**Kick-off memo: rack robot**

Staff in hospital sterile departments push heavy wash racks between packing tables and washer-disinfectors. We will build an autonomous mobile robot with a lifting transfer deck that fetches, carries and delivers these racks by itself. Volume: 40 a year.

**Racks and stations (given)**
- Racks weigh up to 125 kg and are up to 700 mm long and 750 mm high. Their rollers measure 630 mm over the outer faces.
- A 12 mm bar crosses the rack's near end, its centre 18 mm above the roller surface. It waits 20 mm behind the station's docking face.
- Station surfaces lie 750 to 900 mm high. Going from lowest to highest, laden, takes 12 s at most.
- Two station latches, 210 mm each side of the middle, grip a 10 mm bar on the robot, 99 mm below deck level and 19 mm behind the docking face.
- Racks may stand 10 mm off to either side.
- It pushes and pulls racks with no more than 150 N.

**Driving**
- 1.1 m/s; 5% ramps, driving and parked; 10 mm door sills.
- 900 mm doors; turns round in a 1,500 mm corridor.
- 160 kg empty at most.
- The driving base will later carry other tops: 200 kg on four M10 bolts, 406 × 612 mm apart.

**Safety and surroundings**
- It works among staff: it senses people all round, in a plane 200 mm above the floor (ISO 3691-4).
- Where the deck comes down on the base, a 25 mm finger gap stays open (ISO 13854).
- A stopped or flat robot can be pushed aside.
- Indoors, IP20. Racks drip, and the water must not reach the works.

**Power**
- 24 V, 6 hours per charge. It charges itself at two station contacts, 112 and 162 mm above the floor.

**Making**
We have machining, sheet-metal, welding and assembly shops, and regular suppliers for plastics, castings, rubber, printing, electronics, springs and finishing.

# The design

## What 270 kg on a ramp asks

Robot and rack together weigh 145 + 125 = 270 kg. On a 5% ramp the weight pulls back with 270 × 9.81 × 0.05 = 132 N. Speeding up at 0.4 m/s² adds 108 N, and rolling at 2% adds 53 N: 293 N in all.

The lift raises the rack and about 55 kg of deck (estimate): 180 × 9.81 = 1,766 N.

## Where the main choices fall

| Question | Taken | Alternative, and why it loses |
|---|---|---|
| Floor contact | Four castors carry; two drive wheels are sprung | Drive wheels fixed to the frame: a 10 mm sill under the front castors lifts the axle by 10 × 268/612 = 4.4 mm, and drive is lost |
| Lift | One pair of scissors | Telescopic columns: with 150 mm of travel under a 750 mm deck, their guides overlap by only about 190 mm. The scissors' supports stand 416 to 579 mm apart, so the same play tips the deck less than half as far |
| Moving the rack | Hooks on a carriage | Driven rollers in the deck cannot touch a rack that still stands on the station |
| Driving the carriage | A ball screw at each side | One in the middle needs a long slot through the deck, where racks drip. One at the side twists the carriage with 150 N × 0.305 m = 46 N m |
| Housings | 1.5 mm aluminium | Steel adds about 2 litres × 5.2 kg = 10 kg, and the base's 200 kg are already used up |

## Load straight down to the castors

The bolt pattern is given, so the frame's posts stand on it and the castors swivel under the posts. The top's weight goes down four columns. Each castor carries (2,649 − 720)/4 = 482 N if they share evenly, and is rated for 120 kg.

Each drive wheel trails on a 10 mm steel rocker. The spring, compressed 21 mm at 36 N/mm, acts at 80 mm of the 200 mm arm and gives 302 N. With the drive's own weight that makes about 360 N, whatever the payload. At friction 0.7 the two tyres grip with 504 N, more when they drive forward and less in reverse, as their torque loads or eases the rockers. The wheel can drop 13 mm and rise 21 mm.

The axle lies 38 mm behind the middle, so the robot turns nearly about its centre. No side may be blind, so two safety scanners sit at opposite corners, see 270° each and are levelled by set screws.

## A short actuator under long arms

The arms are 40 × 10 mm S355, 650 mm between end pins. They swing from 27° to 50°, which moves the deck from 720 to 924 mm. With the load centred 300 mm behind the front pins, each arm bends with 1,766 × 0.3/4 = 132 N m at its middle hole: 55 MPa of the steel's 355. The rear rollers run in channels that hold them down as well as up, since a rack enters ahead of the front pins.

A 5 kN actuator with 100 mm of stroke pushes on a cross tube of the inner arms. Its worst ratio is 2.12. Its foot bends the front sill with about 260 N m (estimate), which the 8 mm plate cannot take alone, so a rib stands on it. The actuator's own inner stop ends the descent and keeps the finger gap, whatever the controller does.

Upper and lower housings telescope. At the top they still overlap by 11 mm on the ends and 32 mm on the long sides.

## Taking hold of a rack

Two hooks drop over the rack's bar. The pulling flank is undercut by 30°, so a pull turns the hook shut. At full travel the pushing flank sets the bar 495 − 472 = 23 mm beyond the docking face. Side rails 638 mm apart guide the rollers, and their tapered noses open 13 mm more on each side.

The deck is one stainless sheet without a hole. Its folded edges hang over the carriage's side slots.

## What each axis needs and gets

| Axis | Needs | Has |
|---|---|---|
| Drive wheels | 293 N × 0.0625 m / 2 = 9.2 N m each | 12 N m, 24 peak; 168 rpm on 125 mm gives 1.1 m/s |
| Wheel brakes | 132 N × 0.0625 m / 2 = 4.1 N m each | 8 N m |
| Lift | 1,766 N | 5,000/2.12 = 2,358 N, less friction; the screw locks itself |
| Transfer | 125 kg at 5% rolling: 61 N | limited to 150 N; 0.13 N m of each motor's 0.4 |
| Catch | hooks' weight, about 0.2 N m | 1 N m through a self-locking worm |

## Materials and processes for 40 a year

| Pieces | Material | Process, and what it asks |
|---|---|---|
| Base frame, sills, tracks | S235 | laser, saw, weld, powder; mounting holes are drilled after welding |
| Rockers, scissor arms | S355 | laser, weld; arm eyes reamed after welding |
| Inner rails, shelves | galvanised DX51D | laser and bend |
| Cover, skirts | ABS | thermoformed; 3° draft and round edges |
| Housings | aluminium 5052 | laser, bend, weld; edges hemmed or flanged for stiffness |
| Tub, deck, hooks | stainless 304 | laser, bend, TIG weld |
| Caps, belt covers, bumpers, camera pod | PA12 | powder printed; no tool to pay off over so few |
| Screw bearing blocks, nut holders | aluminium 6061 | milled |
| Wheel hubs; tyres | aluminium 6061; TPU | turned; moulded on the hub |
| Lift pins | C45 | turned |

The welded tub is not machined. The screw bearings are therefore aligned in slack holes with the carriage beside them, and both cross bars float at one end.

Gear motors, actuator, castors, ball screws, profile rails, scanners, battery, computer and switchgear are bought.

## Cables across moving joints

Three sockets in the base's top pass power, safety signals, network and the upper camera's data. Four cables, the actuator's among them, rise over a scissor cross tube and hang from there to the deck. A small energy chain follows the carriage to the catch's motor. Three of each wheel motor's four cables are tied to a bridge across the middle bay; the brake's cable runs in the keel.

## Building it, and getting back in

1. Weld and coat the frame; fit castors, rockers and wheels.
2. Fit the bays' electrics, then skirts and cover.
3. Build the lift on a bench, shim it, and bolt it on.
4. Lower the housings and the tub over it.
5. Fit rails, screws, motors and controls; close the deck, then add caps and catch.

Isolator, power button and brake release are worked from outside.

## Verdict on every target

| Target | Result |
|---|---|
| 40 a year | met: no piece depends on a long-run tool |
| 125 kg rack, 700 long, 750 high | size and weight met, safe stopping in reverse **missed**: about 820 mm from bar to deck front; with the lift up, and 0.36 of the thrust added to the drive wheels' load, tipping starts at (2,649 × 0.268 − 720 × 0.230)/(270 × (0.83 + 0.36 × 0.230)) = 2.2 m/s² against 0.4 in use, with the centre of mass estimated at 0.83 m. A stop in reverse at full grip could reach 504/(1 − 0.7 × 72/200)/270 = 2.5 m/s² and lift the front castors, so braking must stay gentler: it must be capped in every kind of stop, also when the contactors cut the motor controller's supply, at a value to be worked out with the longer stopping distance; to be tested |
| 630 mm rollers, 10 mm off | met: 638 mm, with tapered lead-in; (638 − 630)/2 + 13 = 17 mm to either side |
| Bar 20 mm behind the face | met: 23 mm |
| Stations 750 to 900 mm, 12 s | met: 720 to 924 mm; 150/16 = 9.4 s |
| Station latches | met: a 10 mm bar behind a slot whose two upright ends are 24 mm wide, 210 mm from the middle; it lies 745 − 646 = 99 mm below the deck and 472 − 453 = 19 mm behind the face |
| 150 N | set by motor current; to be tested |
| 1.1 m/s, 5% ramp | met: 168 rpm; 9.2 of 12 N m driving, 4.1 of 8 parked, and 293 N of the 403 N of grip left in reverse |
| 10 mm sills | **missed from a standstill in reverse.** The castors at the sill need at least 965 N × 0.646 = 623 N, but the eased rockers leave 504/(1 + 0.7 × 72/200) = 403 N of grip. Forward there is more grip; to be tested. As these castors carry more than an even share, sills over about 3 mm are crossed rolling. After a stop there, the driving program pulls clear forward and takes a run-up, no faster than is proved safe over sills |
| 900 mm door | met: 796 mm |
| 1,500 mm corridor | met: 2 × √(398² + 498²) = 1,275 mm |
| 160 kg empty | not shown yet: 145 kg, estimated, is too close; the pieces' weights must be added up before release and the first build weighed |
| Base carries 200 kg | met: even if two castors on a diagonal carry all, each takes 1,929/2 = 965 N of its 1,177 N. This top and a full rack use all of it by estimate; the top is to be weighed |
| People sensed at 200 mm | plane and all-round view met; stopping distances to be tested |
| 25 mm finger gap | met: about 30 mm nominal; to be measured on the first build |
| Pushed when dead | not yet shown while the battery's last 5% lasts, nearly four hours of released brakes (estimate), as the motor controller's short-circuit relay may still make the wheel motors drag; then **missed**, as the brakes lock. They need a hand release that works without current and can't be left on unnoticed, and with either release that relay must free the motors too; push force to be tested |
| IP20, drips | IP20 **missed** from below: beside the keel the chassis plate has openings of 40 × 50 mm, against 12.5 mm; these and the other wide gaps need covers. Closed deck met, but its sheet stops 0.5 mm inside the end walls' faces, where water can creep under: it needs a seal or drip edge; drip test to come |
| 6 hours | not yet certain: the last 5% is kept for the brake release, so the battery must hold at least 6 × 156/0.95 = 985 Wh. 40 Ah would hold 960 Wh and last 5.8 h; the 45 Ah taken hold 1,080 Wh and last 1,080 × 0.95/156 = 6.6 h. Their 7 × 9 = 63 cells, 21 mm thick and 70 mm long, fit the 125 × 200 × 212 mm case, which has room for two layers of 5 × 8. The 156 W are an estimate and batteries age: if the measured draw leaves too little, 7 × 11 cells must go in; to be tested |
| Charging contacts | met: pads at 112 and 162 mm |

I accept one weak spot. There is no service hatch: to reach battery and fuses, the deck sheet is drawn out, then the top is unbolted and hoisted off by slings round the lift beams. Two more I don't accept. The module may not grow by a kilogram without taking it from the rack, whose 125 kg are given: if it weighs over 75 kg, it must be lightened. And the tipping figure is a static sum, not yet proved over a sill. Speed over sills must be capped at what a trial with a full rack proves safe.

Five things are still to be worked out and are not in the model that follows: the cap on braking in every kind of stop, the cap on speed over sills, the brake release that works without current and frees the motors too, the covers for the wide gaps underneath, and the seal or drip edge at the deck sheet's ends. Each of them holds up its release.

design.py (build123d, millimetres) builds the pieces and their assembly, and ends with product, the parts list, where each made piece names the folder of its shop programs. Its other words: bodies: what moves as one, the first standing still; joins: how the copies of a body hold; joints: a tree, each at 0 in the pose drawn; stops: copies that meet at the end of a range; loops: pins that close a linkage; couples: gears, screws, belts and cables; rolls: how it runs on the floor; springs: their two ends; order: each copy with the way it comes from, and how far; show: about six seconds of the product at work; along: threaded on before the wire is fixed; bends: pressed aside as the other moves; carries: the load of its use; yearly: how many are made in a year; spec: the ratings, loads, sizes and flows of such a product; drives: what moves each axis; tools: tool points with their payload; harnesses: wires and cables with their ends, holds and runs, cut to length. Part 1 of 6:

FILE: design.py
"""X right, y forward, z up."""

from functools import cache
from math import acos, asin, atan2, copysign, cos, degrees, hypot, pi, radians, sin, sqrt, tan

from build123d import *


X, Y, Z = Vector(1, 0, 0), Vector(0, 1, 0), Vector(0, 0, 1)
SIDES = (-1, 1)  # left, right
EDGE_BREAK = 0.3  # on the sheets' cut edges that a hand meets

# Base cover, skirts and light bands
BASE_W, BASE_L, BASE_H, BASE_R = 580, 890, 352, 55
CLEARANCE = 50
SKIN, COVER_WALL, BOND = 3, 1.8, 0.15  # the formed shells are drawn at their mean walls
SKIRT_SHEET, COVER_SHEET = 4, 3  # their flat faces touch the tool first and stay nearly this thick
CONE_NECK = COVER_SHEET + 1  # from the cover's seat to the lift's sills, which bear on steel alone
COVER_Z, SHOULDER_Z, PEDESTAL_Z, COVER_TOP = 228, 323, 332, BASE_H - CONE_NECK + COVER_WALL
PEDESTAL_W, PEDESTAL_L = 452, 772
COVER_Y, SWELL_FROM = BASE_L / 2 - 15, (120, 250)
DRAFT = 3
SKIRT_X, SKIRT_Y, SKIRT_DEPTH = 270, 426, 26
SKIRT_LOW, ARCH_Z, SKIRT_TOP = 74, 154, 186
SIDE_SKIRT = (338, 372, 172)  # from the middle to the scanner's end, the bumper's end and the apron's edge
END_SKIRT = (183, 210, 94)
CAMERA_Z, CAMERA_X, CAMERA_Y, CAMERA_SLOT = 294, 28, 417, (108, 28)
SONAR_X, SONAR_Z, SONAR_D = (-141, -115, 115, 141), (ARCH_Z + SKIRT_TOP) / 2, 16
SONAR_SEAT, SONAR_WALL = 20, 2.5  # a spot face leaves this wall, measured from the tool's side
CHARGE_Z, CHARGE_BOSS, CHARGE_SCREW_X = (112, 162), 12, -25
BAND_SIDE, BAND_END = (318, 370), (156, 208)  # toward the scanner, toward the bumper
BAND_RISE = ((-46, 1), (-48, 38))  # foot and top of the lit face, from the skirt's upper edge
SKIRT_SCREW_IN = 47  # from the skirt's face
SIDE_BRACKET_Y, END_BRACKET_X = 130, 52
BUMPER_SCREWS = [(233, 378), (216, 389)]
ISOLATOR_AT, ISOLATOR_PLATE, ISOLATOR_HOLES, KNOB_D = (338, 92), (48, 48, 3), (36, 36), 30  # on the keel, in the front right castor's arch; the brake release in the rear left one's

# Frame
POST_X, POST_Y, TUBE, TUBE_WALL = 203, 306, 30, 2  # the castors swivel under the posts
CHASSIS_X, CHASSIS_Y, CHASSIS_Z, CHASSIS_T = 238, 396, 157, 5
CHASSIS_TOP = CHASSIS_Z + CHASSIS_T
FRAME_TOP = 342
STRUT_YS = (-128, 70)
CUT_BACK = (168, 328)  # the chassis plate's corner under each scanner
BRIDGE_Y, BRIDGE_H, BRIDGE_SLOT = -162, 20, (6, 8)  # across the middle bay; the wheel motors' cables are tied to it
LEAD_X, LEAD_PITCH = 19, 18  # each wheel motor's four cables
BAY_X, BAY_Y, RAIL_TOP, SHEET = 85, 285, 270, 2  # middle bay and its inner rails
RAIL_FOOT_X, RAIL_FOOT_Y = 97, (-270, -95, 95, 270)
BAY_OPENING, MOTOR_GAP = 2 * BAY_X - 14, (20, 88)  # in the chassis plate, and through each bend of the keel
RAIL_WINDOW, RAIL_WINDOW_AT = (48, 36), (190, 200)
SHELF_X = 73
STRAP_Y, BOARD_SHELF_Y, ROUTER_SHELF_Y, COMPUTER_Y = 170, (-120, -10), (-258, -170), 258
BATTERY, BATTERY_Y = (125, 200, 212), 122
BATTERY_PAD = (100, 20, 6)  # foam, squeezed by a third
DIN_X, DIN_L, DIN_H, DIN_PITCH = 140, 160, 7.5, 135  # EN 60715 top-hat rail 35 x 7.5
DIN_RAILS = [(-DIN_X, 195), (-DIN_X, -195), (DIN_X, 195), (DIN_X, 0), (DIN_X, -195)]
DRIVER_AT, DRIVER_HOLES, GUARD_HOLES = (-143, -28), (58, 114), (92, 70)
SCANNER_X, SCANNER_Y, SCANNER_H = 232, 388, 152
SCAN_Z, BEAM_HIGH = 200, 38  # the scan plane passes 10 over the light bands' flats and 11 over the bumpers
SCANNER_Z = SCAN_Z - BEAM_HIGH
SCANNER_HOLES, SCANNER_PLATE = [(18, 0), (-28, -32), (-28, 32)], 4
LEVELLING_HOLES, LEVELLING_SCREW, LEVELLING_GAP = [(30, 0), (-40, -32), (-40, 32)], (5, 6), 1.5  # each scanner tilts 1 degree each way
CAMERA, CAMERA_TOE, CAMERA_HOLES = (44, 22, 30), 15, [(-14, -11), (14, -11)]
POWER_SOCKET, DATA_SOCKET, CAMERA_SOCKET = (-90, 354), (-124, 354), (-56, 354)
SPEAKER_Y, SPEAKER_Z, SPEAKER_PITCH = -228, CLEARANCE + 6, 84
INTERFACE, INTERFACE_HOLES, INTERFACE_Y = (120, 90), (110, 80), -65
ROUTER_Y, UNIT_HOLES = -214, 70
STANDOFF = 8

# Wheels and rockers. The frame stands on four castors; each drive wheel trails on a rocker, and a spring presses it on the floor.
WHEEL_D, WHEEL_W, TRACK, AXLE_Y = 125, 32, 445, -38
AXLE_Z = WHEEL_D / 2
WHEEL_IN = (TRACK - WHEEL_W) / 2
HUB_D, HUB_DISH = 105, (84, 8)
HUB_RIB, HUB_POCKET, HUB_POCKETS = (109, 12), (6, 4), 12  # they key the tyre, sideways and round the rim
TRAIL = 38
CASTOR_TURN = (95, 130, -35, -70)  # from trailing: rear left, rear right, front left, front right
PIVOT_Y, PIVOT_Z, ROCKER_SWING = 162, 72, (-3.65, 6)  # each wheel drops 13 into a dip and rises 21 over a sill
ROCKER_X, ROCKER_T, ROCKER_LOW, ROCKER_TOP = 194, 10, 32, 130
ROCKER_HUB_X, ROCKER_HUB_D, ROCKER_HUB_L = 186, 32, 46
ROCKER_BUSH_D, ROCKER_FLANGE = 23, 1.5
ROCKER_EYE = 24  # round the hub
SPRING_X, SPRING_Y, SPRING_SEAT = 172, 82, 44
SPRING_D, SPRING_WIRE, SPRING_COILS, SPRING_FREE, SPRING_FITTED = 32, 5, 9, 97, 76  # 36 N/mm: 360 N on each wheel, 290 to 480 over its travel
SPRING_GUIDE, SPRING_SLOT = (18, 9, 92), (26, 20)  # the washer under the guide ends the wheel's drop
SPRING_Z, SPRING_GUIDE_Z = CHASSIS_Z - SPRING_FITTED, CHASSIS_Z - SPRING_GUIDE[2]
LARGE_WASHER = (28, 8.4, 2)
SHAFT_D, SHAFT_GROOVE, HANGER_T, SHAFT_PLAY = 20, (19, 1.3), 8, 0.3  # DIN 471, 20 x 1.2
SHAFT_HALF = ROCKER_HUB_X + ROCKER_HUB_L + ROCKER_FLANGE + SHAFT_PLAY  # to the circlip
HANGER_XS = (108, ROCKER_HUB_X - ROCKER_FLANGE - SHAFT_PLAY - HANGER_T)
BUMP_STOP, BUMP_STUD, BUMP_STOP_Y = (20, 10), (6, 10), 10
AXLE_D, AXLE_OUT, KEY_AT, KEY_L = 20, 230, 218, 18  # the gear motor's shaft, with a DIN 6885 key 6 x 6
MOTOR_HOLES, MOTOR_PILOT, MOTOR_RISE = ((52, 56), (0, 18)), 36, 37
PIN_D, PIN_PLAY, BUSH_D = 16, 0.05, 18
CLIP_GROOVE = (15.2, 1.1)  # DIN 471, 16 x 1

# Scissor lift
ARM_L, ARM_W, ARM_T = 650, 40, 10
INNER_X, OUTER_X = 134, 148  # the arms' inner faces
LIFT_Y, LOW_PIN, HIGH_PIN = 300, 381.5, 702
LIFT_RANGE = (-25, 179)  # the actuator's whole stroke of 100; fully in, it leaves a finger gap (ISO 13854) between upper housing and base cover
SILL, SILL_SHIFT, SILL_RIB = (448, 80, 8), 10, (8, 40, 440)
SILL_HOLE, MOUNT_WASHER = 12, (20, 10.5, 2)
SILL_WINDOW, SILL_WINDOW_AT = (104, 46, 10), (76, 292)  # between the lugs, to save weight
TRACK_X, TRACK_W, TRACK_H, TRACK_T = 185, 25, 45, 4
LOW_TRACK, HIGH_TRACK = (-336, 272), (-388, 388)
LUG_T, LUG_H, LUG_GAP, LUG_FOOT = 5, 21.5, 14, 22  # the lugs are welded on a jig bar through their holes
ARM_SHIM = 1  # picked from 0 to 2 when the frames are put together
PIN_GRIP = 2 * LUG_T + LUG_GAP
PIN_L = PIN_GRIP + 0.8  # to the circlip, with room for welding and powder
TRACK_TOP = HIGH_PIN + LUG_H
ARM_HUB_D, ARM_HUB_L = 30, 16  # on the far face of each arm, where they cross
CENTRE_BUSH_L, CENTRE_SHIMS, CROSS_PIN = 11, 3, (5, 3, 28)  # ISO 8752
CENTRE_IN, CENTRE_OUT = INNER_X - ARM_HUB_L, OUTER_X + ARM_T + ARM_HUB_L
CENTRE_PIN_L = CENTRE_OUT - CENTRE_IN + 2.2  # to the circlip, with room for a bush's flange and one more shim
BEAM, BEAM_Y = (60, 20, 2), (-220, LIFT_Y)
CABLE_RAIL, CABLE_RAIL_Y, CABLE_TAB_L, CABLE_TAB_X = (15, 3), (-250, 360), 45, (-110, -76, 85, -44)
CROSS_D, CROSS_WALL, OUTER_CROSS_WALL = 33.7, 4, 2  # the actuator pushes on an inner tube; the outer ones only tie their arms
INNER_TUBES, OUTER_TUBES = (260, 570), (220, 560)  # from the fixed pin
PUSH = (190, 45)  # the actuator's pin, along and above the inner arms
ROLLER_D, ROLLER_W = 35, 18
ARM_ANGLE = asin((HIGH_PIN - LOW_PIN) / ARM_L)
ROLLER_Y = LIFT_Y - ARM_L * cos(ARM_ANGLE)
CROSS_Y, CROSS_Z = (LIFT_Y + ROLLER_Y) / 2, (LOW_PIN + HIGH_PIN) / 2

# Housings and camera pod
THIN, HOUSING_R = 1.5, 2
LOWER_X, LOWER_Y, LOWER_TOP = 229.5, 391.5, 595
LOWER_SIDE_TOP, HOUSING_FLANGE = 616, 15  # the long sides overlap by 32 at the top of the lift
FLANGE_X, FLANGE_Y, RELIEF = 154, 360, (2, 5)  # the flanges' ends: the upper tracks pass beside them
FOOT_FLANGE_Y = 245  # the long sides' lower flanges lie between the sills
UPPER_X, UPPER_Y, UPPER_Z = 238, 400, 405
UPPER_SIDE_TOP, UPPER_FLANGE_Y = 648, 270  # inside the tub, 5.5 over the lower housing at the bottom of the lift
HEM, HEM_SHORT, GLIDE = 12, 12, (1, 8)  # the upper housing's edge is folded in, and its felt runs 1.5 off the lower one
TAB_X, TAB_Y, EAR_Y = 208, 275, 330
TAB_HOLE, TAB_WASHER = 11, (25, 5.3, 1.5)  # the lower housing floats 3 each way, and is centred in the upper one
EAR_Z = TRACK_TOP - TRACK_H / 2
POD_X, POD_Z, POD_END = 110, 452, 32
POD = [(0, 32), (46, 10, 8), (40, -16, 8), (0, -32)]  # forward of the housing, above the pod's middle
POD_SCREW_X, POD_BOSS = 98, (96, -12)

# Deck
DECK_Z, DECK_X, LIP_Z = 745, 342, 735
TUB_Z, TUB_X, KNEE_Z, WALL_X, WALL_TOP = 607, 245, 690, 332, 726  # 7.5 under the runners: no finger gets in (ISO 13857)
TUB_REAR, TUB_FRONT, PLATE = -485, 463, 3  # inside the end walls
TUB_L, TUB_MID = TUB_FRONT - TUB_REAR, (TUB_FRONT + TUB_REAR) / 2
PANEL_Y, NOSE_Y = TUB_REAR - PLATE, TUB_FRONT + PLATE
SIDE_RAIL, SIDE_RAIL_X = (20, 10, 1.5), 329
RAIL_NOSE = (80, 13)  # length and taper of the lead-in
PAN_Z, PAN_L = DECK_Z - THIN, TUB_L + 2 * PLATE - 1
RUNNER, RUNNER_X = (40, 10, 1.5), 312  # under the rack's wheels
BEARER_T, BEARER_Y = 8, (-320, -50, 215)
PAN_TAB_T = 4
PAN_SCREW_X, PAN_SCREW_Z = 169, 733.5
SLANT_SCREW_IN, SLANT_SCREW_UP = 13, 26  # from the tub's end, and up its slant
WALL_SCREW_Z = 719  # over each guide rail's end screws; the rear ones lie behind the carriage
BRACKET_SCREW_X, BRACKET_SCREW_YS, BRACKET_END = 171, (354, 378), 338
BRACKET_HOLE, TUB_WASHER = 10, (20, 4.3, 1.5)  # the tub floats 3 each way on the lift
GUIDE_Z, GUIDE_PITCH, GUIDE_HOLES = 706, 40, 24  # miniature profile rail, size 15
DOCK_X, DOCK_SLOT, DOCK_Z, DOCK_BAR_Y, DOCK_SLEEVE_X = 222, 24, (637, 655, 698), 453, 120
DOCK_BAR_Z = (DOCK_Z[0] + DOCK_Z[1]) / 2
DOCK_BAR_D, DOCK_TUBE, DOCK_SLEEVE_L = 10, (17.2, 10.2), 38
DOCK_SPACER, DOCK_SCREW_X, DOCK_SCREW = (140, DOCK_X - DOCK_SLOT), 166, (4, 4)
WINDOW, WINDOW_AT, WINDOW_PITCH = (30, 18), (120, 704), 44
DOCK_SENSOR = (166, 671)
PAD, PAD_AT = (26, 34, 6), (327, 713)
STOP_AT, SWITCH_AT, AERIAL_AT, RESET_AT, SERVICE_AT = (0, 722), (-97, 687), (-148, 688), (98, 688), (0, 650)
SWITCH_CUT, BEZEL, BEZEL_SCREW_X = (22, 30), (92, 86, 10), 37
CONTROLLER, CONTROLLER_HOLES, CONTROLLER_Y, TRAY_Z = (210, 110), (200, 100), -368, 634
TRAY_CLEAR = 5  # over the lower housing at the bottom of the lift, whose end strays by 4
CHAIN_X, CHAIN_TRAY_Z, CHAIN_FIXED_Y = 256, 639, -30
CHAIN, CHAIN_ROOM, CHAIN_BEND_Y, CHAIN_REST_Y, CHAIN_CABLE = (9, 8), (6, 5), -10, (-300, -170), 4.2
CHAIN_MOVING_Y, CHAIN_CLAMP, CHAIN_LUG, CHAIN_SCREWS = -445, 10, (9, 19), [(9.5, -5), (9.5, 4)]  # each end bracket, from the chain's end
SENSOR_TAB_X, SENSOR_Z, SENSOR_REACH, SENSOR_PROUD = 282, 696, 35, 1  # the faces are set 1 from the nut holders

# Transfer and catch
STROKE, LEAD = 863, 10  # the hooks' notches end 31 beyond the docking pads
SCREW_X, SCREW_Z = 305, 709
BELT_CENTRES, BELT_SLOPE = 135, 28  # HTD 3M, 360 long
FEED_X, FEED_Z = SCREW_X - BELT_CENTRES * cos(radians(BELT_SLOPE)), SCREW_Z - BELT_CENTRES * sin(radians(BELT_SLOPE))
FEED_PCD, FEED_PILOT, FEED_PULLEY_D = 35, 25, 27.9
FEED_SLIDE = (-5, 2)  # each motor slides to slacken or tension its belt
FLAT = 0.1  # a pulley's set screw seats this share of the diameter deep, on a flat or in a dimple
BLOCK, BLOCK_PITCH = (44, 28, 11), 34
FLOAT_T, FLOAT_SEAT, FLOAT_BEARING, FLOAT = 16, 13, 4, 2  # the front bearing lies 4 from the wall and slides 2 each way
ALIGN_HOLE, ALIGN_WASHER = 5.5, (9, 3.2, 0.8)  # each block is tightened with the carriage beside it
HOLDER, HOLDER_Y, NUT_D, NUT_HOLES = (42, 36, 32), -456, 24, (28, 16)
HOLDER_SCREWS = [(-16, 24), (16, 24)]  # across, and from the flange
WING_DEPTH, WING_SCREWS = 56, [(258, 722), (255, 640)]
WING = [(349, DECK_Z, 3), (254, DECK_Z, 8), (102, TUB_Z, 14), (251, TUB_Z, 6), (339, KNEE_Z - 1, 6), (339, 718), (349, 718, 3)]
BAR_Y, BAR_Z, BAR_D, BAR_HALF, BAR_JOURNAL, BAR_END = -462, 773, 20, 340, 12, 10
TIE_Y, TIE_Z, TIE_D = -488, 764, 14
TIE_SOCKET = 7
CAP_IN, CAP_OUT, CAP_BOSS_X, CAP_R, CAP_WALL = 351, 398, 324, 19, 3
CAP_REAR, CAP_LOW, CAP_KNEE = -536, 687, 734
SLIDER_Y, SLIDER_L, SLIDER_HOLES = -451, 58.8, (25, 25)  # long miniature carriage, size 15; it stays off the rear wall while the buffer gives
TONGUE_Y = (SLIDER_Y - 21, SLIDER_Y + 18)
HOOK_X, HOOK_T, HOOK_L = 168, 6, 126
HOOK_NOTCH, HOOK_ROOF, HOOK_LOW, HOOK_FLARE = (88, 116), -9, -26, 6
HOOK_UNDERCUT, HOOK_LIP = 30, 2  # degrees, and the lead-in under the barb
STOP_PIN, STOP_PIN_X, STOP_PIN_REACH = (4, 20), 333, 13.5
CAP_SEAT = CAP_IN + 2 * CAP_WALL  # under the nuts' washers
CAP_STUDS, CAP_SLEEVE, CAP_WASHER = [(-454, 706), (-476, 708), (-502, 697)], (6, 4.2), (9, 4.3, 0.8)
PRY_NOTCH = (8, 3)  # underneath
MAGNET, MAGNET_POINTS = (6, 3), [(-470, 693.5), (-450, 733), (-512, 745)]
DIMPLE_D, DIMPLE_DEPTH, DIMPLE_X = 3.2, 0.7, CAP_IN + CAP_WALL + 4
CATCH_MOTOR, CATCH_MOTOR_X = (-514, 712.5), 372  # GT2 belt, 220 long
CATCH_HOLES = [(-9, -9), (-9, 9), (24, -9)]
CATCH_PULLEYS = (12.2, 25)  # GT2, 20 and 40 teeth
ANGLE_SENSOR, ANGLE_SENSOR_X, ANGLE_LUG = (26, 7), 373, (-452, 748)
ROTOR_GRIP = 0.08  # the sensor's plastic rotor is this tight on the catch bar


# ---------------------------------------------------------------- drawing aids


def across(y):
    """The plane across the robot at y: sketch (x, z); it extrudes to the rear."""
    return Plane.XZ.offset(-y)


def lengthwise(x):
    """The plane along the robot at x: sketch (y, z); it extrudes to the right."""
    return Plane.YZ.offset(x)


def level(z):
    return Plane.XY.offset(z)


def seat(point, normal, x=None):
    """The place of a piece whose z axis stands on point."""
    return Plane(Vector(point), x_dir=x, z_dir=normal).location


def grid(pitches, centre=(0, 0)):
    """The four corners of a hole pattern."""
    return [(centre[0] + i * pitches[0] / 2, centre[1] + j * pitches[1] / 2) for j in SIDES for i in SIDES]


def bolt_circle(d, centre=(0, 0)):
    return grid((d / sqrt(2), d / sqrt(2)), centre)


def rounded_corner(before, corner, after):
    """A sharp corner's point, or the start, middle and end of a round one."""
    b, r = Vector(corner[:2]), sum(corner[2:])
    if not r:
        return [b]
    u, v = (Vector(before[:2]) - b).normalized(), (Vector(after[:2]) - b).normalized()
    half = acos(u.dot(v)) / 2
    return [b + u * (r / tan(half)), b + (u + v).normalized() * (r / sin(half) - r), b + v * (r / tan(half))]


def with_neighbours(corners):
    return list(zip(corners[-1:] + corners[:-1], corners, corners[1:] + corners[:1]))


def outline(corners):
    """A sketch through corners (x, y), or (x, y, radius) where they are rounded."""
    turns = [rounded_corner(*three) for three in with_neighbours(corners)]
    with BuildSketch() as sketch:
        with BuildLine():
            for _, turn, following in with_neighbours(turns):
                if len(turn) == 3:
                    ThreePointArc(*turn)
                Line(turn[-1], following[0])
        make_face()
    face = sketch.sketch.face()
    return face if face.normal_at().Z > 0 else -face


def both_halves(corners):
    """The right half of an outline, and its mirror image."""
    return corners + [(-c[0], *c[1:]) for c in reversed(corners)]


def mitre(before, corner, after):
    """How a corner moves when both its edges move 1 to their left, and whether it turns left (1) or right (-1)."""
    u, v = (Vector(corner[:2]) - Vector(before[:2])).normalized(), (Vector(after[:2]) - Vector(corner[:2])).normalized()
    return Z.cross(u + v) / (1 + u.dot(v)), 1 if u.cross(v).Z > 0 else -1


def inset(corners, by):
    """The corners of an outline that lies so much further in."""
    ring = with_neighbours(corners)
    sense = 1 if sum(b[0] * c[1] - c[0] * b[1] for _, b, c in ring) > 0 else -1
    moved = []
    for a, b, c in ring:
        way, turn = mitre(a, b, c)
        radius = max(b[2] - by * turn * sense, 0) if len(b) == 3 else 0
        moved.append((b[0] + way.X * by * sense, b[1] + way.Y * by * sense, radius))
    return moved


def folded(line, t, r=None):
    """The section of a bent sheet: line is one face, the metal lies to its left, r is the inside radius."""
    r = r or t
    near, far = [], []
    for k, b in enumerate(line):
        a = line[k - 1] if k else (2 * b[0] - line[1][0], 2 * b[1] - line[1][1])
        c = line[k + 1] if k + 1 < len(line) else (2 * b[0] - a[0], 2 * b[1] - a[1])
        way, turn = mitre(a, b, c)
        bent = 0 < k < len(line) - 1
        near.append((*b, bent * (r + t * (turn > 0))))
        far.append((b[0] + way.X * t, b[1] + way.Y * t, bent * (r + t * (turn < 0))))
    return outline(near + far[::-1])


def block(xs, ys, zs, mode=Mode.ADD):
    """A box between two values on each axis."""
    with Locations(tuple(sum(span) / 2 for span in (xs, ys, zs))):
        Box(*(abs(b - a) for a, b in (xs, ys, zs)), mode=mode)


def rounds(d, span, points=((0, 0),), plane=Plane.XY, mode=Mode.ADD):
    """Cylinders at points of a plane, between two heights above it."""
    with Locations(*[plane.location * Pos(*p, sum(span) / 2) for p in points]):
        Cylinder(d / 2, abs(span[1] - span[0]), mode=mode)


def holes(d, span, points=((0, 0),), plane=Plane.XY):
    rounds(d, span, points, plane, Mode.SUBTRACT)


def countersinks(d, points, plane):
    """90 degree cones, d across in the plane, that point against its normal."""
    with Locations(*[plane.location * Pos(*p, -d / 4) for p in points]):
        Cone(0, d / 2, d / 2, mode=Mode.SUBTRACT)


def turned(profile):
    """A body of revolution about z, from corners (diameter, z)."""
    revolve(Plane.XZ * outline([(c[0] / 2, *c[1:]) for c in profile]), Axis.Z)


def stepped(steps, start=0.0, lead=0.5):
    """The profile of a shaft from steps (diameter, z of its end); each outer edge has a lead-in."""
    profile, z = [(0, start)], start
    for (before, _), (d, end), (after, _) in zip([(0, 0)] + steps, steps, steps[1:] + [(0, 0)]):
        profile += [(d - 2 * lead, z), (d, z + lead)] if d - before > 4 * lead else [(d, z + lead * (0 < d - before < 0.2))]
        profile += [(d, end - lead), (d - 2 * lead, end)] if d - after > 4 * lead else [(d, end - lead * (0 < d - after < 0.2))]
        z = end
    return profile + [(0, z)]


def bored(profile, d, lead=0.5):
    """The same profile with a bore that has a lead-in at both ends."""
    z0, z1 = profile[0][1], profile[-1][1]
    return [(d, z0 + lead), (d + 2 * lead, z0), *profile[1:-1], (d + 2 * lead, z1), (d, z1 - lead)]


def rectangle(w, h, r=0, at=(0, 0)):
    return outline([(at[0] + i * w / 2, at[1] + j * h / 2, r) for i, j in ((-1, -1), (1, -1), (1, 1), (-1, 1))])


def oblong(length, width, at=(0, 0), turn=0):
    with BuildSketch() as sketch:
        with Locations(at):
            SlotOverall(length, width, rotation=turn)
    return sketch.sketch


def hexagon(flats):
    return outline([(flats / sqrt(3) * cos(k * pi / 3), flats / sqrt(3) * sin(k * pi / 3)) for k in range(6)])


def round_piece(profile):
    with BuildPart() as piece:
        turned(profile)
    return piece.part


def sleeve(d, bore, length):
    with BuildPart() as piece:
        rounds(d, (0, length))
        holes(bore, (0, length))
    return piece.part


def box_tube(w, h, wall, length):
    with BuildPart() as piece:
        extrude(rectangle(w, h, 1.5 * wall), length)
        extrude(rectangle(w - 2 * wall, h - 2 * wall, 0.5 * wall), length, mode=Mode.SUBTRACT)
    return piece.part


def other_hand(part):
    with BuildPart() as piece:
        add(part)
        mirror(about=Plane.YZ, mode=Mode.REPLACE)
    return piece.part


# ---------------------------------------------------------------- the base's covers


def cover_plan(x, y, r, swell):
    """Flush with the skirts, but for a swelling over each scanner."""
    half = [(SWELL_FROM[0], -y, 200), (x + 1.5 * swell, -y - 1.2 * swell, r), (x, -SWELL_FROM[1], 200), (x, y, 0.85 * r)]
    return half + [(-a, -b, radius) for a, b, radius in half]


@cache
def cover_body(wall=0):
    """The cover as a solid, or with wall the room inside it: drafted sides, a shoulder and a pedestal."""
    rim, (x, y) = cover_plan(SKIRT_X, COVER_Y, BASE_R, BASE_W / 2 - SKIRT_X), (PEDESTAL_W / 2, PEDESTAL_L / 2)
    rows = [(COVER_Z, rim), (SHOULDER_Z - wall, inset(rim, (SHOULDER_Z - COVER_Z) * tan(radians(DRAFT)))),
            (PEDESTAL_Z - wall, cover_plan(x + 7, y + 7, 25, 3)), (COVER_TOP - wall, cover_plan(x, y, 18, 3))]
    with BuildPart() as body:
        loft([level(z) * outline(inset(corners, wall)) for z, corners in rows], ruled=True)
        for (z, _), r in zip(rows[1:], (8 - wall, 10 + wall, 6 - wall)):
            fillet([e for e in body.edges() if abs(e.bounding_box().min.Z - z) + e.bounding_box().size.Z < 0.1], r)
    return body.part


SOCKET_OPENING = (108, 38, POWER_SOCKET)
CONE_D, CONE_HOLES = 20, (23, 23, 20.5, 22)  # the front left cone locates the cover, which grows 1 mm in 20 K


def make_base_cover():
    with BuildPart() as piece:
        add(cover_body())
        add(cover_body(COVER_WALL), mode=Mode.SUBTRACT)
        extrude(across(COVER_Y) * oblong(*CAMERA_SLOT, (0, CAMERA_Z)), 15, mode=Mode.SUBTRACT)
        extrude(level(BASE_H) * oblong(*SOCKET_OPENING), -2 * SKIN, mode=Mode.SUBTRACT)
        for d, at in zip(CONE_HOLES, grid((2 * POST_X, 2 * POST_Y))):
            holes(d, (BASE_H - 2 * SKIN, BASE_H), [at])
    return piece.part


@cache
def skirt_body(left, right, apron, wall=0):
    """A skirt lying face up, its face at z = 0: a band over the castors and an apron between them."""
    corners = [(-left, SKIRT_TOP, 9), (-left, ARCH_Z, 9), (-apron - 16, ARCH_Z, 55), (-apron, SKIRT_LOW, 12),
               (apron, SKIRT_LOW, 12), (apron + 16, ARCH_Z, 55), (right, ARCH_Z, 9), (right, SKIRT_TOP, 9)]
    lean = (SKIRT_DEPTH - wall) * tan(radians(DRAFT))
    with BuildPart() as body:
        loft([level(-SKIRT_DEPTH) * outline(inset(corners, wall)), level(-wall) * outline(inset(corners, wall + lean))], ruled=True)
        fillet(body.faces().sort_by(Axis.Z)[-1].edges(), 6 - wall)
    return body.part


SIDE_FORM = SIDE_SKIRT
END_FORM = (END_SKIRT[1], END_SKIRT[0], END_SKIRT[2])
SONAR_POINTS = [(x, SONAR_Z) for x in SONAR_X]


def skirt(form):
    with BuildPart() as piece:
        add(skirt_body(*form))
        add(skirt_body(*form, SKIN), mode=Mode.SUBTRACT)
    return piece.part


def make_side_skirt():
    return skirt(SIDE_FORM)


def make_rear_skirt():
    return skirt(END_FORM)


def make_front_skirt():
    with BuildPart() as piece:
        add(skirt(END_FORM))
        holes(SONAR_D, (-2 * SKIN, 0), SONAR_POINTS)
        holes(SONAR_SEAT, (SONAR_WALL - SKIN, 0), SONAR_POINTS)
        holes(CHARGE_BOSS + 0.5, (-2 * SKIN, 0), [(0, z) for z in CHARGE_Z])
        holes(4, (-2 * SKIN, 0), [(-CHARGE_SCREW_X, z) for z in CHARGE_Z])
    return piece.part


def band_section():
    """A flat that lies on the skirt's drafted top, and a face that rises 6 inside the edge of the scanners' view."""
    rise = tan(radians(DRAFT))
    return folded([BAND_RISE[1], (BAND_RISE[0][0], (-BAND_RISE[0][0] - SKIRT_DEPTH) * rise), (-4, (4 - SKIRT_DEPTH) * rise)], SKIN)


def light_band(length):
    with BuildPart() as piece:
        extrude(band_section(), length)
    return piece.part


def make_side_light_band():
    return light_band(sum(BAND_SIDE))


def make_end_light_band():
    return light_band(sum(BAND_END))


BUMPER_R, BUTTON_Z, BUTTON_WALL = 46, 174, 6
BUTTON_SEAT = Plane((SKIRT_X - BUMPER_R, SKIRT_Y - BUMPER_R, BUTTON_Z), x_dir=Y - X, z_dir=X + Y).offset(BUMPER_R)


def make_rear_bumper():
    """Closes the skirts at a corner that has no scanner; its upstand closes the slot between the light bands."""
    x, y = END_SKIRT[1] + 1, SIDE_SKIRT[1] + 1
    corners = [(x, y), (SKIRT_X, y), (SKIRT_X, SKIRT_Y, BUMPER_R), (x, SKIRT_Y)]
    side, front = (face + BAND_RISE[1][0] + SKIN for face in (SKIRT_X, SKIRT_Y))
    with BuildPart() as piece:
        extrude(level(ARCH_Z) * outline(corners), SKIRT_TOP + SKIN - ARCH_Z)
        fillet(piece.faces().sort_by(Axis.Z)[-1].edges(), 2)
        extrude(level(ARCH_Z) * outline(inset(corners, 4)), SKIRT_TOP - ARCH_Z, mode=Mode.SUBTRACT)
        block((0, CHASSIS_X + 1), (0, CHASSIS_Y + 1), (ARCH_Z, CHASSIS_TOP), Mode.SUBTRACT)
        extrude(level(SKIRT_TOP) * outline([(x, y), (side, y), (side, front, 5), (x, front)]), BAND_RISE[1][1])
        rounds(9, (CHASSIS_TOP, CHASSIS_TOP + 14), BUMPER_SCREWS)
        holes(2.8, (CHASSIS_TOP, CHASSIS_TOP + 14), BUMPER_SCREWS)
    return piece.part


def make_front_bumper():
    """The same, with a seat for the power button and a way out for its leads."""
    with BuildPart() as piece:
        add(make_rear_bumper())
        rounds(23, (-BUTTON_WALL, 0), plane=BUTTON_SEAT)
        holes(16.4, (-BUTTON_WALL, 0), plane=BUTTON_SEAT)
        holes(6, (-BUMPER_R - 20, 0), plane=BUTTON_SEAT)
    return piece.part


# ---------------------------------------------------------------- the module's housings


def housing_section(x, y):
    """One side and one end; two of them are welded at opposite corners."""
    return folded([(x, THIN - y), (x, y), (-x, y)], THIN, HOUSING_R)


def make_lower_housing_half():
    """Its upper and lower edges are flanged in, so that a hand can't push its walls away from the upper housing."""
    knee, ankle = LOWER_TOP - RELIEF[1], BASE_H + RELIEF[1]
    with BuildPart() as piece:
        extrude(level(BASE_H) * housing_section(LOWER_X, LOWER_Y), LOWER_TOP - BASE_H)
        for zs in ((BASE_H, ankle), (knee, LOWER_TOP)):
            block((-FLANGE_X - RELIEF[0], FLANGE_X + RELIEF[0]), (0, LOWER_Y), zs, Mode.SUBTRACT)
        block((0, LOWER_X), (-FOOT_FLANGE_Y - RELIEF[0], FOOT_FLANGE_Y + RELIEF[0]), (BASE_H, ankle), Mode.SUBTRACT)
        for plane, face, top, half, foot in ((Plane.XZ, LOWER_X, LOWER_SIDE_TOP, FLANGE_Y, FOOT_FLANGE_Y), (Plane.YZ, LOWER_Y, LOWER_TOP, FLANGE_X, FLANGE_X)):
            extrude(plane * folded([(face, knee), (face, top), (face - HOUSING_FLANGE, top)], THIN, HOUSING_R), half, both=True)
            extrude(plane * folded([(face - HOUSING_FLANGE, BASE_H), (face, BASE_H), (face, ankle)], THIN, HOUSING_R), foot, both=True)
    return piece.part


HEM_T = 4 * THIN
GLIDE_LENGTHS = [2 * (half - HEM_SHORT) for half in (UPPER_Y, UPPER_X)]


def hem(face):
    """The section of an open hem, inside a wall whose outside lies at face."""
    with BuildSketch() as sketch:
        with Locations((face - HEM_T / 2, UPPER_Z + HEM)):
            SlotOverall(2 * HEM, HEM_T, rotation=90)
            SlotOverall(2 * (HEM - THIN), HEM_T - 2 * THIN, rotation=90, mode=Mode.SUBTRACT)
            Rectangle(HEM_T, HEM, align=(Align.CENTER, Align.MIN), mode=Mode.SUBTRACT)
    return sketch.sketch


def glide(length):
    with BuildPart() as piece:
        block((-length / 2, length / 2), (-GLIDE[1], 0), (0, GLIDE[0]))
    return piece.part


def make_rear_upper_housing():
    """Hangs from the lift's track by two ears, and slides over the lower housing; a flange between the ears stiffens its long side."""
    fold, knee = UPPER_Z + HEM_T / 2 + THIN / 2, UPPER_SIDE_TOP - RELIEF[1]
    with BuildPart() as piece:
        extrude(level(fold) * housing_section(UPPER_X, UPPER_Y), TUB_Z + 5 - fold)
        for plane, face, length in zip((Plane.XZ, Plane.YZ), (UPPER_X, UPPER_Y), GLIDE_LENGTHS):
            extrude(plane * hem(face), length / 2, both=True)
        block((UPPER_X - THIN, UPPER_X), (-EAR_Y, EAR_Y), (TUB_Z, knee))
        flange = folded([(UPPER_X, knee), (UPPER_X, UPPER_SIDE_TOP), (UPPER_X - HOUSING_FLANGE, UPPER_SIDE_TOP)], THIN, HOUSING_R)
        extrude(Plane.XZ * flange, UPPER_FLANGE_Y, both=True)
        for y in (-EAR_Y, EAR_Y):
            ear = [(y - 45, TUB_Z), (y + 45, TUB_Z), (y + 15, EAR_Z + 12, 8), (y - 15, EAR_Z + 12, 8)]
            extrude(lengthwise(UPPER_X - THIN) * outline(ear), THIN)
            holes(6.6, (-THIN, 0), [(y, EAR_Z)], lengthwise(UPPER_X))
    return piece.part


def make_front_upper_housing():
    with BuildPart() as piece:
        add(make_rear_upper_housing())
        holes(3.4, (0, THIN), [(s * POD_BOSS[0], POD_Z + POD_BOSS[1]) for s in SIDES], across(UPPER_Y))
    return piece.part


POD_SLOPE = Vector(0, POD[1][0] - POD[0][0], POD[1][1] - POD[0][1]).normalized()
POD_ROOF = Plane(Vector(0, *POD[0]) + POD_SLOPE * 26, x_dir=X, z_dir=X.cross(POD_SLOPE))
POD_WINDOW = (78, 14)


def make_camera_pod():
    """Holds the camera that looks up at table edges and open doors."""
    room = [(max(c[0], 0) if c[2] else 0, *c[1:]) for c in inset(POD, SKIN)]
    bosses = [(s * POD_BOSS[0], POD_BOSS[1]) for s in SIDES]
    with BuildPart() as piece:
        extrude(Plane.YZ * outline(POD), POD_X, both=True)
        extrude(Plane.YZ * outline(inset(POD, SKIN)), POD_X - SKIN, both=True, mode=Mode.SUBTRACT)
        block((SKIN - POD_X, POD_X - SKIN), (0, SKIN), (room[-1][1], room[0][1]), Mode.SUBTRACT)
        rounds(8, (-37, 0), bosses, across(0))
        holes(2.3, (-11, 0), bosses, across(0))
        extrude(POD_ROOF * oblong(*POD_WINDOW), -SKIN, mode=Mode.SUBTRACT)
        holes(3.4, (-SKIN, 0), [(s * POD_SCREW_X, 0) for s in SIDES], POD_ROOF)
        block((-4, 4), (0, 8), (20, 33), Mode.SUBTRACT)  # cable way
    return piece.part


def make_right_pod_end():
    rows = ((0, 1), (0.45, 0.9), (0.8, 0.62), (1, 0.25))  # share of the length, size of the section
    with BuildPart() as piece:
        loft([lengthwise(POD_END * share) * outline([tuple(v * size for v in c) for c in POD]) for share, size in rows])
        extrude(Plane.YZ * rectangle(22, 26, 6, (17, 0)), 16, mode=Mode.SUBTRACT)
    return piece.part


def make_left_pod_end():
    return other_hand(make_right_pod_end())


def make_cable_duct():
    with BuildPart() as piece:
        extrude(folded([(7, 0), (7, 10), (-7, 10), (-7, 0)], 2, 1), TUB_Z - 2 - POD_Z - POD[0][1])
    return piece.part


# ---------------------------------------------------------------- the deck's tub and pan

GUIDE_YS = [(k - (GUIDE_HOLES - 1) / 2) * GUIDE_PITCH for k in range(GUIDE_HOLES)]
END_WALL = both_halves([(TUB_X + 4, TUB_Z, 3), (DECK_X - 2, KNEE_Z + 4, 3), (DECK_X - 2, PAN_Z, 2)])
REAR_BLOCK_HOLES = [(s * SCREW_X + i * BLOCK_PITCH / 2, SCREW_Z) for s in SIDES for i in SIDES]
FRONT_BLOCK_HOLES = [(s * SCREW_X, SCREW_Z + i * BLOCK_PITCH / 2) for s in SIDES for i in SIDES]  # clear of the docking pads
PAN_HOLES = [(s * PAN_SCREW_X, PAN_SCREW_Z) for s in SIDES]
WINDOW_HOLES = [(s * WINDOW_AT[0] + i * WINDOW_PITCH / 2, WINDOW_AT[1]) for s in SIDES for i in SIDES]
WING_HOLES = [(s * x, z) for s in SIDES for x, z in WING_SCREWS]
BEZEL_HOLES = [(s * BEZEL_SCREW_X, SERVICE_AT[1]) for s in SIDES]


def by_motor(s, along, aside=0):
    """(x, z) from a transfer motor's axis: along its belt, and aside."""
    slope = radians(BELT_SLOPE)
    return s * (FEED_X + along * cos(slope) - aside * sin(slope)), FEED_Z + along * sin(slope) + aside * cos(slope)


SLANT = Vector(TUB_Z - KNEE_Z, 0, WALL_X - TUB_X).normalized()  # inward
SLANT_FACE = Plane((TUB_X, 0, TUB_Z), x_dir=Y, z_dir=-SLANT)
SLANT_HOLES = [(s * (TUB_L / 2 - SLANT_SCREW_IN), SLANT_SCREW_UP) for s in SIDES]


def make_tub_side():
    """Four tapped holes hold it in the welding jig; screws close them afterwards."""
    with BuildPart() as piece:
        extrude(across(0) * folded([(TUB_X, TUB_Z), (WALL_X, KNEE_Z), (WALL_X, WALL_TOP)], PLATE), TUB_L / 2, both=True)
        holes(3, (-PLATE, 0), [(y, GUIDE_Z) for y in GUIDE_YS] + [(s * GUIDE_YS[-1], WALL_SCREW_Z) for s in SIDES], lengthwise(WALL_X))
        holes(4, (-PLATE, 0), SLANT_HOLES, SLANT_FACE)
    return piece.part


def make_front_wall():
    """Has the slot that the station's latch enters, and the sensors' windows."""
    low, middle, high = DOCK_Z
    slot = both_halves([(DOCK_X, low, 2), (DOCK_X, high, 2), (DOCK_X - DOCK_SLOT, high, 2), (DOCK_X - DOCK_SLOT, middle, 2)])
    with BuildPart() as piece:
        extrude(outline(END_WALL), PLATE)
        extrude(outline(slot), PLATE, mode=Mode.SUBTRACT)
        for s in SIDES:
            extrude(rectangle(*WINDOW, 2, (s * WINDOW_AT[0], WINDOW_AT[1])), PLATE, mode=Mode.SUBTRACT)
            holes(8, (0, PLATE), [(s * DOCK_SENSOR[0], DOCK_SENSOR[1])])
        holes(3, (0, PLATE), WINDOW_HOLES + FRONT_BLOCK_HOLES)
        holes(4.5, (0, PLATE), PAN_HOLES)
    return piece.part


def make_rear_wall():
    """Carries the controls and both transfer drives; the screws drop into open slots."""
    with BuildPart() as piece:
        extrude(outline(END_WALL), PLATE)
        for s in SIDES:
            holes(15, (0, PLATE), [(s * SCREW_X, SCREW_Z)])
            block((s * SCREW_X - 4.5, s * SCREW_X + 4.5), (SCREW_Z, DECK_Z), (0, PLATE), Mode.SUBTRACT)
            for width, aside in ((4.5, -FEED_PCD / 2), (FEED_PILOT + 0.5, 0), (4.5, FEED_PCD / 2)):
                slot = oblong(width + FEED_SLIDE[1] - FEED_SLIDE[0], width, by_motor(s, sum(FEED_SLIDE) / 2, aside), s * BELT_SLOPE)
                extrude(slot, PLATE, mode=Mode.SUBTRACT)
        holes(4.5, (0, PLATE), PAN_HOLES)
        holes(4, (0, PLATE), WING_HOLES)
        holes(3.6, (0, PLATE), BEZEL_HOLES)
        holes(ALIGN_HOLE, (0, PLATE), REAR_BLOCK_HOLES)
        for d, at in ((22.3, STOP_AT), (16.3, RESET_AT), (16.3, SERVICE_AT), (8.3, AERIAL_AT)):  # 22.3: IEC 60947-5-1
            holes(d, (0, PLATE), [at])
        extrude(rectangle(*SWITCH_CUT, 0.5, SWITCH_AT), PLATE, mode=Mode.SUBTRACT)
    return piece.part


def make_front_floor():
    with BuildPart() as piece:
        block((2 - TUB_X, TUB_X - 2), (UPPER_Y + 2, TUB_FRONT), (0, SHEET))
        extrude(oblong(24, 10, (0, UPPER_Y), 90), SHEET, mode=Mode.SUBTRACT)  # for the pod's cable
    return piece.part


def make_rear_floor():
    with BuildPart() as piece:
        block((2 - TUB_X, TUB_X - 2), (TUB_REAR, -UPPER_Y - 2), (0, SHEET))
    return piece.part


def make_deck_pan():
    """One polished sheet without a hole; it lies on both end walls, and its long edges are folded down over the carriage's slots."""
    with BuildPart() as piece:
        extrude(across(0) * folded([(DECK_X, LIP_Z), (DECK_X, DECK_Z), (-DECK_X, DECK_Z), (-DECK_X, LIP_Z)], THIN), PAN_L / 2, both=True)
    return piece.part


def make_side_rail():
    return box_tube(*SIDE_RAIL, PAN_L - RAIL_NOSE[0])


def make_rail_nose():
    """Welded to a side rail's front end and ground flush; it steers a rack's roller in."""
    half, (length, taper) = SIDE_RAIL[0] / 2, RAIL_NOSE
    with BuildPart() as piece:
        extrude(outline([(-half, 0), (half, 0), (half, length, 2), (taper - half, length, 3)]), SIDE_RAIL[1] / 2, both=True)
    return piece.part


def make_docking_pad():
    with BuildPart() as piece:
        extrude(rectangle(*PAD[:2], 2), PAD[2])
    return piece.part


def make_right_belt_cover():
    """A grey frame round the belt, with a rebate for its white face."""
    with BuildPart() as piece:
        extrude(outline(WING), WING_DEPTH)
        extrude(outline(inset(WING, SKIN)), WING_DEPTH - THIN - 2, mode=Mode.SUBTRACT)
        extrude(level(WING_DEPTH) * outline(inset(WING, 1.5)), -THIN, mode=Mode.SUBTRACT)
        rounds(9, (0, WING_DEPTH - THIN - 1), WING_SCREWS)
        holes(2.8, (0, 13), WING_SCREWS)
    return piece.part


def make_left_belt_cover():
    return other_hand(make_right_belt_cover())


def make_belt_cover_face():
    with BuildPart() as piece:
        extrude(outline(inset(WING, 1.8)), THIN)
    return piece.part


def cap_corners():
    """(y, z): upright in front, round over the bar, sloping down to the rear."""
    dy, dz = BAR_Y - CAP_REAR, BAR_Z - CAP_KNEE
    slope = atan2(dz, dy) + asin(CAP_R / hypot(dy, dz))
    front = BAR_Y + CAP_R
    return [(CAP_REAR, CAP_LOW, 4), (front, CAP_LOW, 4), (front, CAP_KNEE + (front - CAP_REAR) * tan(slope), CAP_R), (CAP_REAR, CAP_KNEE, 6)]


SLIDER_POINTS = grid(SLIDER_HOLES, (SLIDER_Y, GUIDE_Z))
CATCH_POINTS = [(CATCH_MOTOR[0] + y, CATCH_MOTOR[1] + z) for y, z in CATCH_HOLES]

TONGUE_Z = SCREW_Z + HOLDER[1] / 2
CATCH_CABLE = (TONGUE_Y[0] - 2.3, (WALL_TOP + PAN_Z - RUNNER[1]) / 2)  # behind the bracket, in the middle of its slot
BAR_BUSH_X = BAR_HALF + 1.7


def stop_quadrant():
    """The room in which the catch bar's stop pin swings through its 90 degrees."""
    reach = STOP_PIN_REACH + 0.7
    with BuildSketch() as sketch:
        Circle(reach)
        with Locations((STOP_PIN[0] / 2, STOP_PIN[0] / 2)):
            Rectangle(2 * reach, 2 * reach, align=Align.MAX, mode=Mode.INTERSECT)
    return sketch.sketch


def carriage_cap(with_motor):
    """The carriage's end: it sits on steel sleeves on the bracket's studs, and bears both cross bars."""
    bar, floor, rebate = [(BAR_Y, BAR_Z)], CAP_IN + CAP_WALL, CAP_OUT - THIN
    socket = CAP_IN + TIE_SOCKET + FLOAT * with_motor
    with BuildPart() as piece:
        extrude(lengthwise(CAP_IN) * outline(cap_corners()), CAP_OUT - CAP_IN)
        rounds(32, (CAP_BOSS_X, CAP_IN), bar, Plane.YZ)
        extrude(lengthwise(floor) * outline(inset(cap_corners(), CAP_WALL)), CAP_OUT - floor, mode=Mode.SUBTRACT)
        extrude(lengthwise(CAP_OUT) * outline(inset(cap_corners(), 1.2)), -THIN, mode=Mode.SUBTRACT)
        block((CAP_OUT - PRY_NOTCH[1], CAP_OUT), (TIE_Y - PRY_NOTCH[0], TIE_Y), (CAP_LOW, CAP_LOW + CAP_WALL), Mode.SUBTRACT)
        rounds(12, (floor, CAP_SEAT), CAP_STUDS, Plane.YZ)
        rounds(TIE_D + 4, (floor, socket + 1.5), [(TIE_Y, TIE_Z)], Plane.YZ)
        rounds(MAGNET[0] + 3, (rebate - 2 * MAGNET[1], rebate), MAGNET_POINTS, Plane.YZ)
        holes(MAGNET[0] + 0.3, (rebate - MAGNET[1], rebate), MAGNET_POINTS, Plane.YZ)
        holes(BAR_D + 1.5, (CAP_BOSS_X, BAR_BUSH_X), bar, Plane.YZ)
        holes(BAR_JOURNAL + 2.2, (CAP_BOSS_X, floor), bar, Plane.YZ)
        extrude(lengthwise(CAP_BOSS_X) * Pos(BAR_Y, BAR_Z) * stop_quadrant(), STOP_PIN_X + STOP_PIN[0] + 1 - CAP_BOSS_X, mode=Mode.SUBTRACT)
        holes(CAP_SLEEVE[0] + 0.2, (CAP_IN, CAP_SEAT), CAP_STUDS, Plane.YZ)
        holes(TIE_D + 0.4, (CAP_IN, socket), [(TIE_Y, TIE_Z)], Plane.YZ)
        if with_motor:
            for points, top in ((CATCH_POINTS, CATCH_MOTOR_X), ([ANGLE_LUG], ANGLE_SENSOR_X)):
                rounds(7, (floor, top), points, Plane.YZ)
                holes(2.3, (top - 13, top), points, Plane.YZ)
            holes(7, (CAP_IN, floor), [CATCH_CABLE], Plane.YZ)
            holes(7, (0, CAP_WALL), [(floor + 4, BAR_Y)], level(CAP_LOW))  # a drain, and the key's way to the pulley
    return piece.part


def make_right_cap():
    return carriage_cap(with_motor=True)


def make_left_cap():
    return other_hand(carriage_cap(with_motor=False))


def make_cap_face():
    with BuildPart() as piece:
        extrude(outline(inset(cap_corners(), 1.5)), THIN)
        holes(BAR_END + 2, (0, THIN), [(BAR_Y, BAR_Z)])
    return piece.part


BAR_STEPS = [(BAR_END, -CAP_IN - CAP_WALL - 1), (BAR_JOURNAL - PIN_PLAY, FLOAT - BAR_HALF), (BAR_D, BAR_HALF),  # the left end floats
             (BAR_JOURNAL - PIN_PLAY, CAP_IN + CAP_WALL + 1), (BAR_END, CAP_OUT)]
CATCH_BAR = stepped(BAR_STEPS, -CAP_OUT)


def make_catch_bar():
    with BuildPart() as piece:
        turned(CATCH_BAR)
        holes(STOP_PIN[0], (-BAR_D, BAR_D), [(0, s * STOP_PIN_X) for s in SIDES], Plane.YZ)
        holes(DIMPLE_D, (-DIMPLE_DEPTH, 0), [(0, DIMPLE_X)], across(-BAR_END / 2))
        with Locations(seat((0, DIMPLE_DEPTH - BAR_END / 2, DIMPLE_X), Y)):
            Cone(DIMPLE_D / 2, 0, 0.3 * DIMPLE_D, align=(Align.CENTER, Align.CENTER, Align.MIN), mode=Mode.SUBTRACT)
    return piece.part


def make_hook():
    """Its notch drops over the 12 mm bar of the rack's bottom frame. A pull draws the bar up the undercut flank against the roof, and a push meets the square flank
    below the axis: both turn the hook shut. To let go, the carriage first runs 6 toward the rack."""
    (near, far), knee, barb_z = HOOK_NOTCH, HOOK_LOW + HOOK_FLARE, HOOK_LOW + HOOK_LIP
    barb = far - (HOOK_ROOF - barb_z) * tan(radians(HOOK_UNDERCUT))
    notch = [(near - HOOK_FLARE, HOOK_LOW, 2), (near, knee, 2), (near, HOOK_ROOF, 3), (far, HOOK_ROOF, 3), (barb, barb_z, 1), (barb + HOOK_LIP, HOOK_LOW, 2)]
    corners = [(-15, -15, 12), (30, -15, 20), (66, HOOK_LOW, 20), *notch, (HOOK_L, HOOK_LOW, 3), (HOOK_L - 2, 3, 5), (20, 15, 20), (-15, 15, 12)]
    with BuildPart() as piece:
        extrude(outline(corners), HOOK_T)
        holes(BAR_D + 0.2, (0, HOOK_T))
    return piece.part


TIE_BAR = stepped([(TIE_D, CAP_IN + TIE_SOCKET)], -CAP_IN - TIE_SOCKET)


def make_tie_bar():
    """Bonded into the left cap; it slides in the right one, as the guide rails lie on a welded tub."""
    return round_piece(TIE_BAR)


SHIELD = [(-33, 26, 6), (-33, -12, 8), (0, -39, 8), (33, -12, 8), (33, 26, 6)]
COLLAR_WALL, COLLAR_H = 12, 26
MOUTH_X = SHIELD[-1][0] - COLLAR_WALL
PLUG_Z, PLUG_T, PLUG_WALL, PLUG_PLAY = 16, 13, 1.2, 0.3
SNAP_Y, SNAP_BEAD, PULL_TAB = (-2, 6), 0.5, (16, 3, 9)  # 10 N put the cap in or pull it out


def make_socket_bezel():
    """A rectangular plate with a shield-shaped collar round the service socket."""
    with BuildPart() as piece:
        extrude(rectangle(*BEZEL[:2], 4), BEZEL[2])
        fillet(piece.faces().sort_by(Axis.Z)[-1].edges(), 1.5)
        extrude(outline(SHIELD), COLLAR_H)
        fillet(piece.faces().sort_by(Axis.Z)[-1].edges(), 2)
        extrude(outline(inset(SHIELD, COLLAR_WALL + 1.5)), PLUG_Z, mode=Mode.SUBTRACT)
        extrude(level(PLUG_Z) * outline(inset(SHIELD, COLLAR_WALL)), PLUG_T, mode=Mode.SUBTRACT)
        block((-MOUTH_X - 1, MOUTH_X + 1), (SNAP_Y[0] - 1, SNAP_Y[1] + 1), (PLUG_Z, PLUG_Z + 3.2), Mode.SUBTRACT)
        holes(2.3, (0, 8.5), [(s * BEZEL_SCREW_X, 0) for s in SIDES])
    return piece.part


def make_socket_cap():
    """Plugs the bezel's collar, over the service socket. Two arms snap in, by beads with 30 degree faces; a tab pulls it out."""
    x, top, reach = MOUTH_X - PLUG_PLAY, PLUG_Z + PLUG_T, PLUG_PLAY + SNAP_BEAD
    ramp, foot = reach / tan(radians(30)), PLUG_Z + 0.3
    bead = [(x, foot), (x + reach, foot + ramp), (x + reach, foot + ramp + 0.5), (x, foot + 2 * ramp + 0.5)]
    with BuildPart() as piece:
        extrude(level(PLUG_Z) * outline(inset(SHIELD, COLLAR_WALL + PLUG_PLAY)), PLUG_T)
        extrude(level(PLUG_Z) * outline(inset(SHIELD, COLLAR_WALL + PLUG_PLAY + PLUG_WALL)), PLUG_T - 2, mode=Mode.SUBTRACT)
        for y, way in zip(SNAP_Y, SIDES):
            block((-x, x), (y, y + way), (PLUG_Z, COLLAR_H), Mode.SUBTRACT)
        for s in SIDES:
            extrude(across(SNAP_Y[1]) * outline([(s * a, z) for a, z in bead]), SNAP_Y[1] - SNAP_Y[0])
        extrude(level(top) * rectangle(*PULL_TAB[:2], 1), PULL_TAB[2])
    return piece.part


# ---------------------------------------------------------------- the base's frame and trays

POSTS = grid((2 * POST_X, 2 * POST_Y))
SPRING_POINTS = [(s * SPRING_X, SPRING_Y) for s in SIDES]
BUMP_STOPS = [(s * (ROCKER_X + ROCKER_T / 2), BUMP_STOP_Y) for s in SIDES]
RAIL_FEET = [(s * RAIL_FOOT_X, y) for s in SIDES for y in RAIL_FOOT_Y]
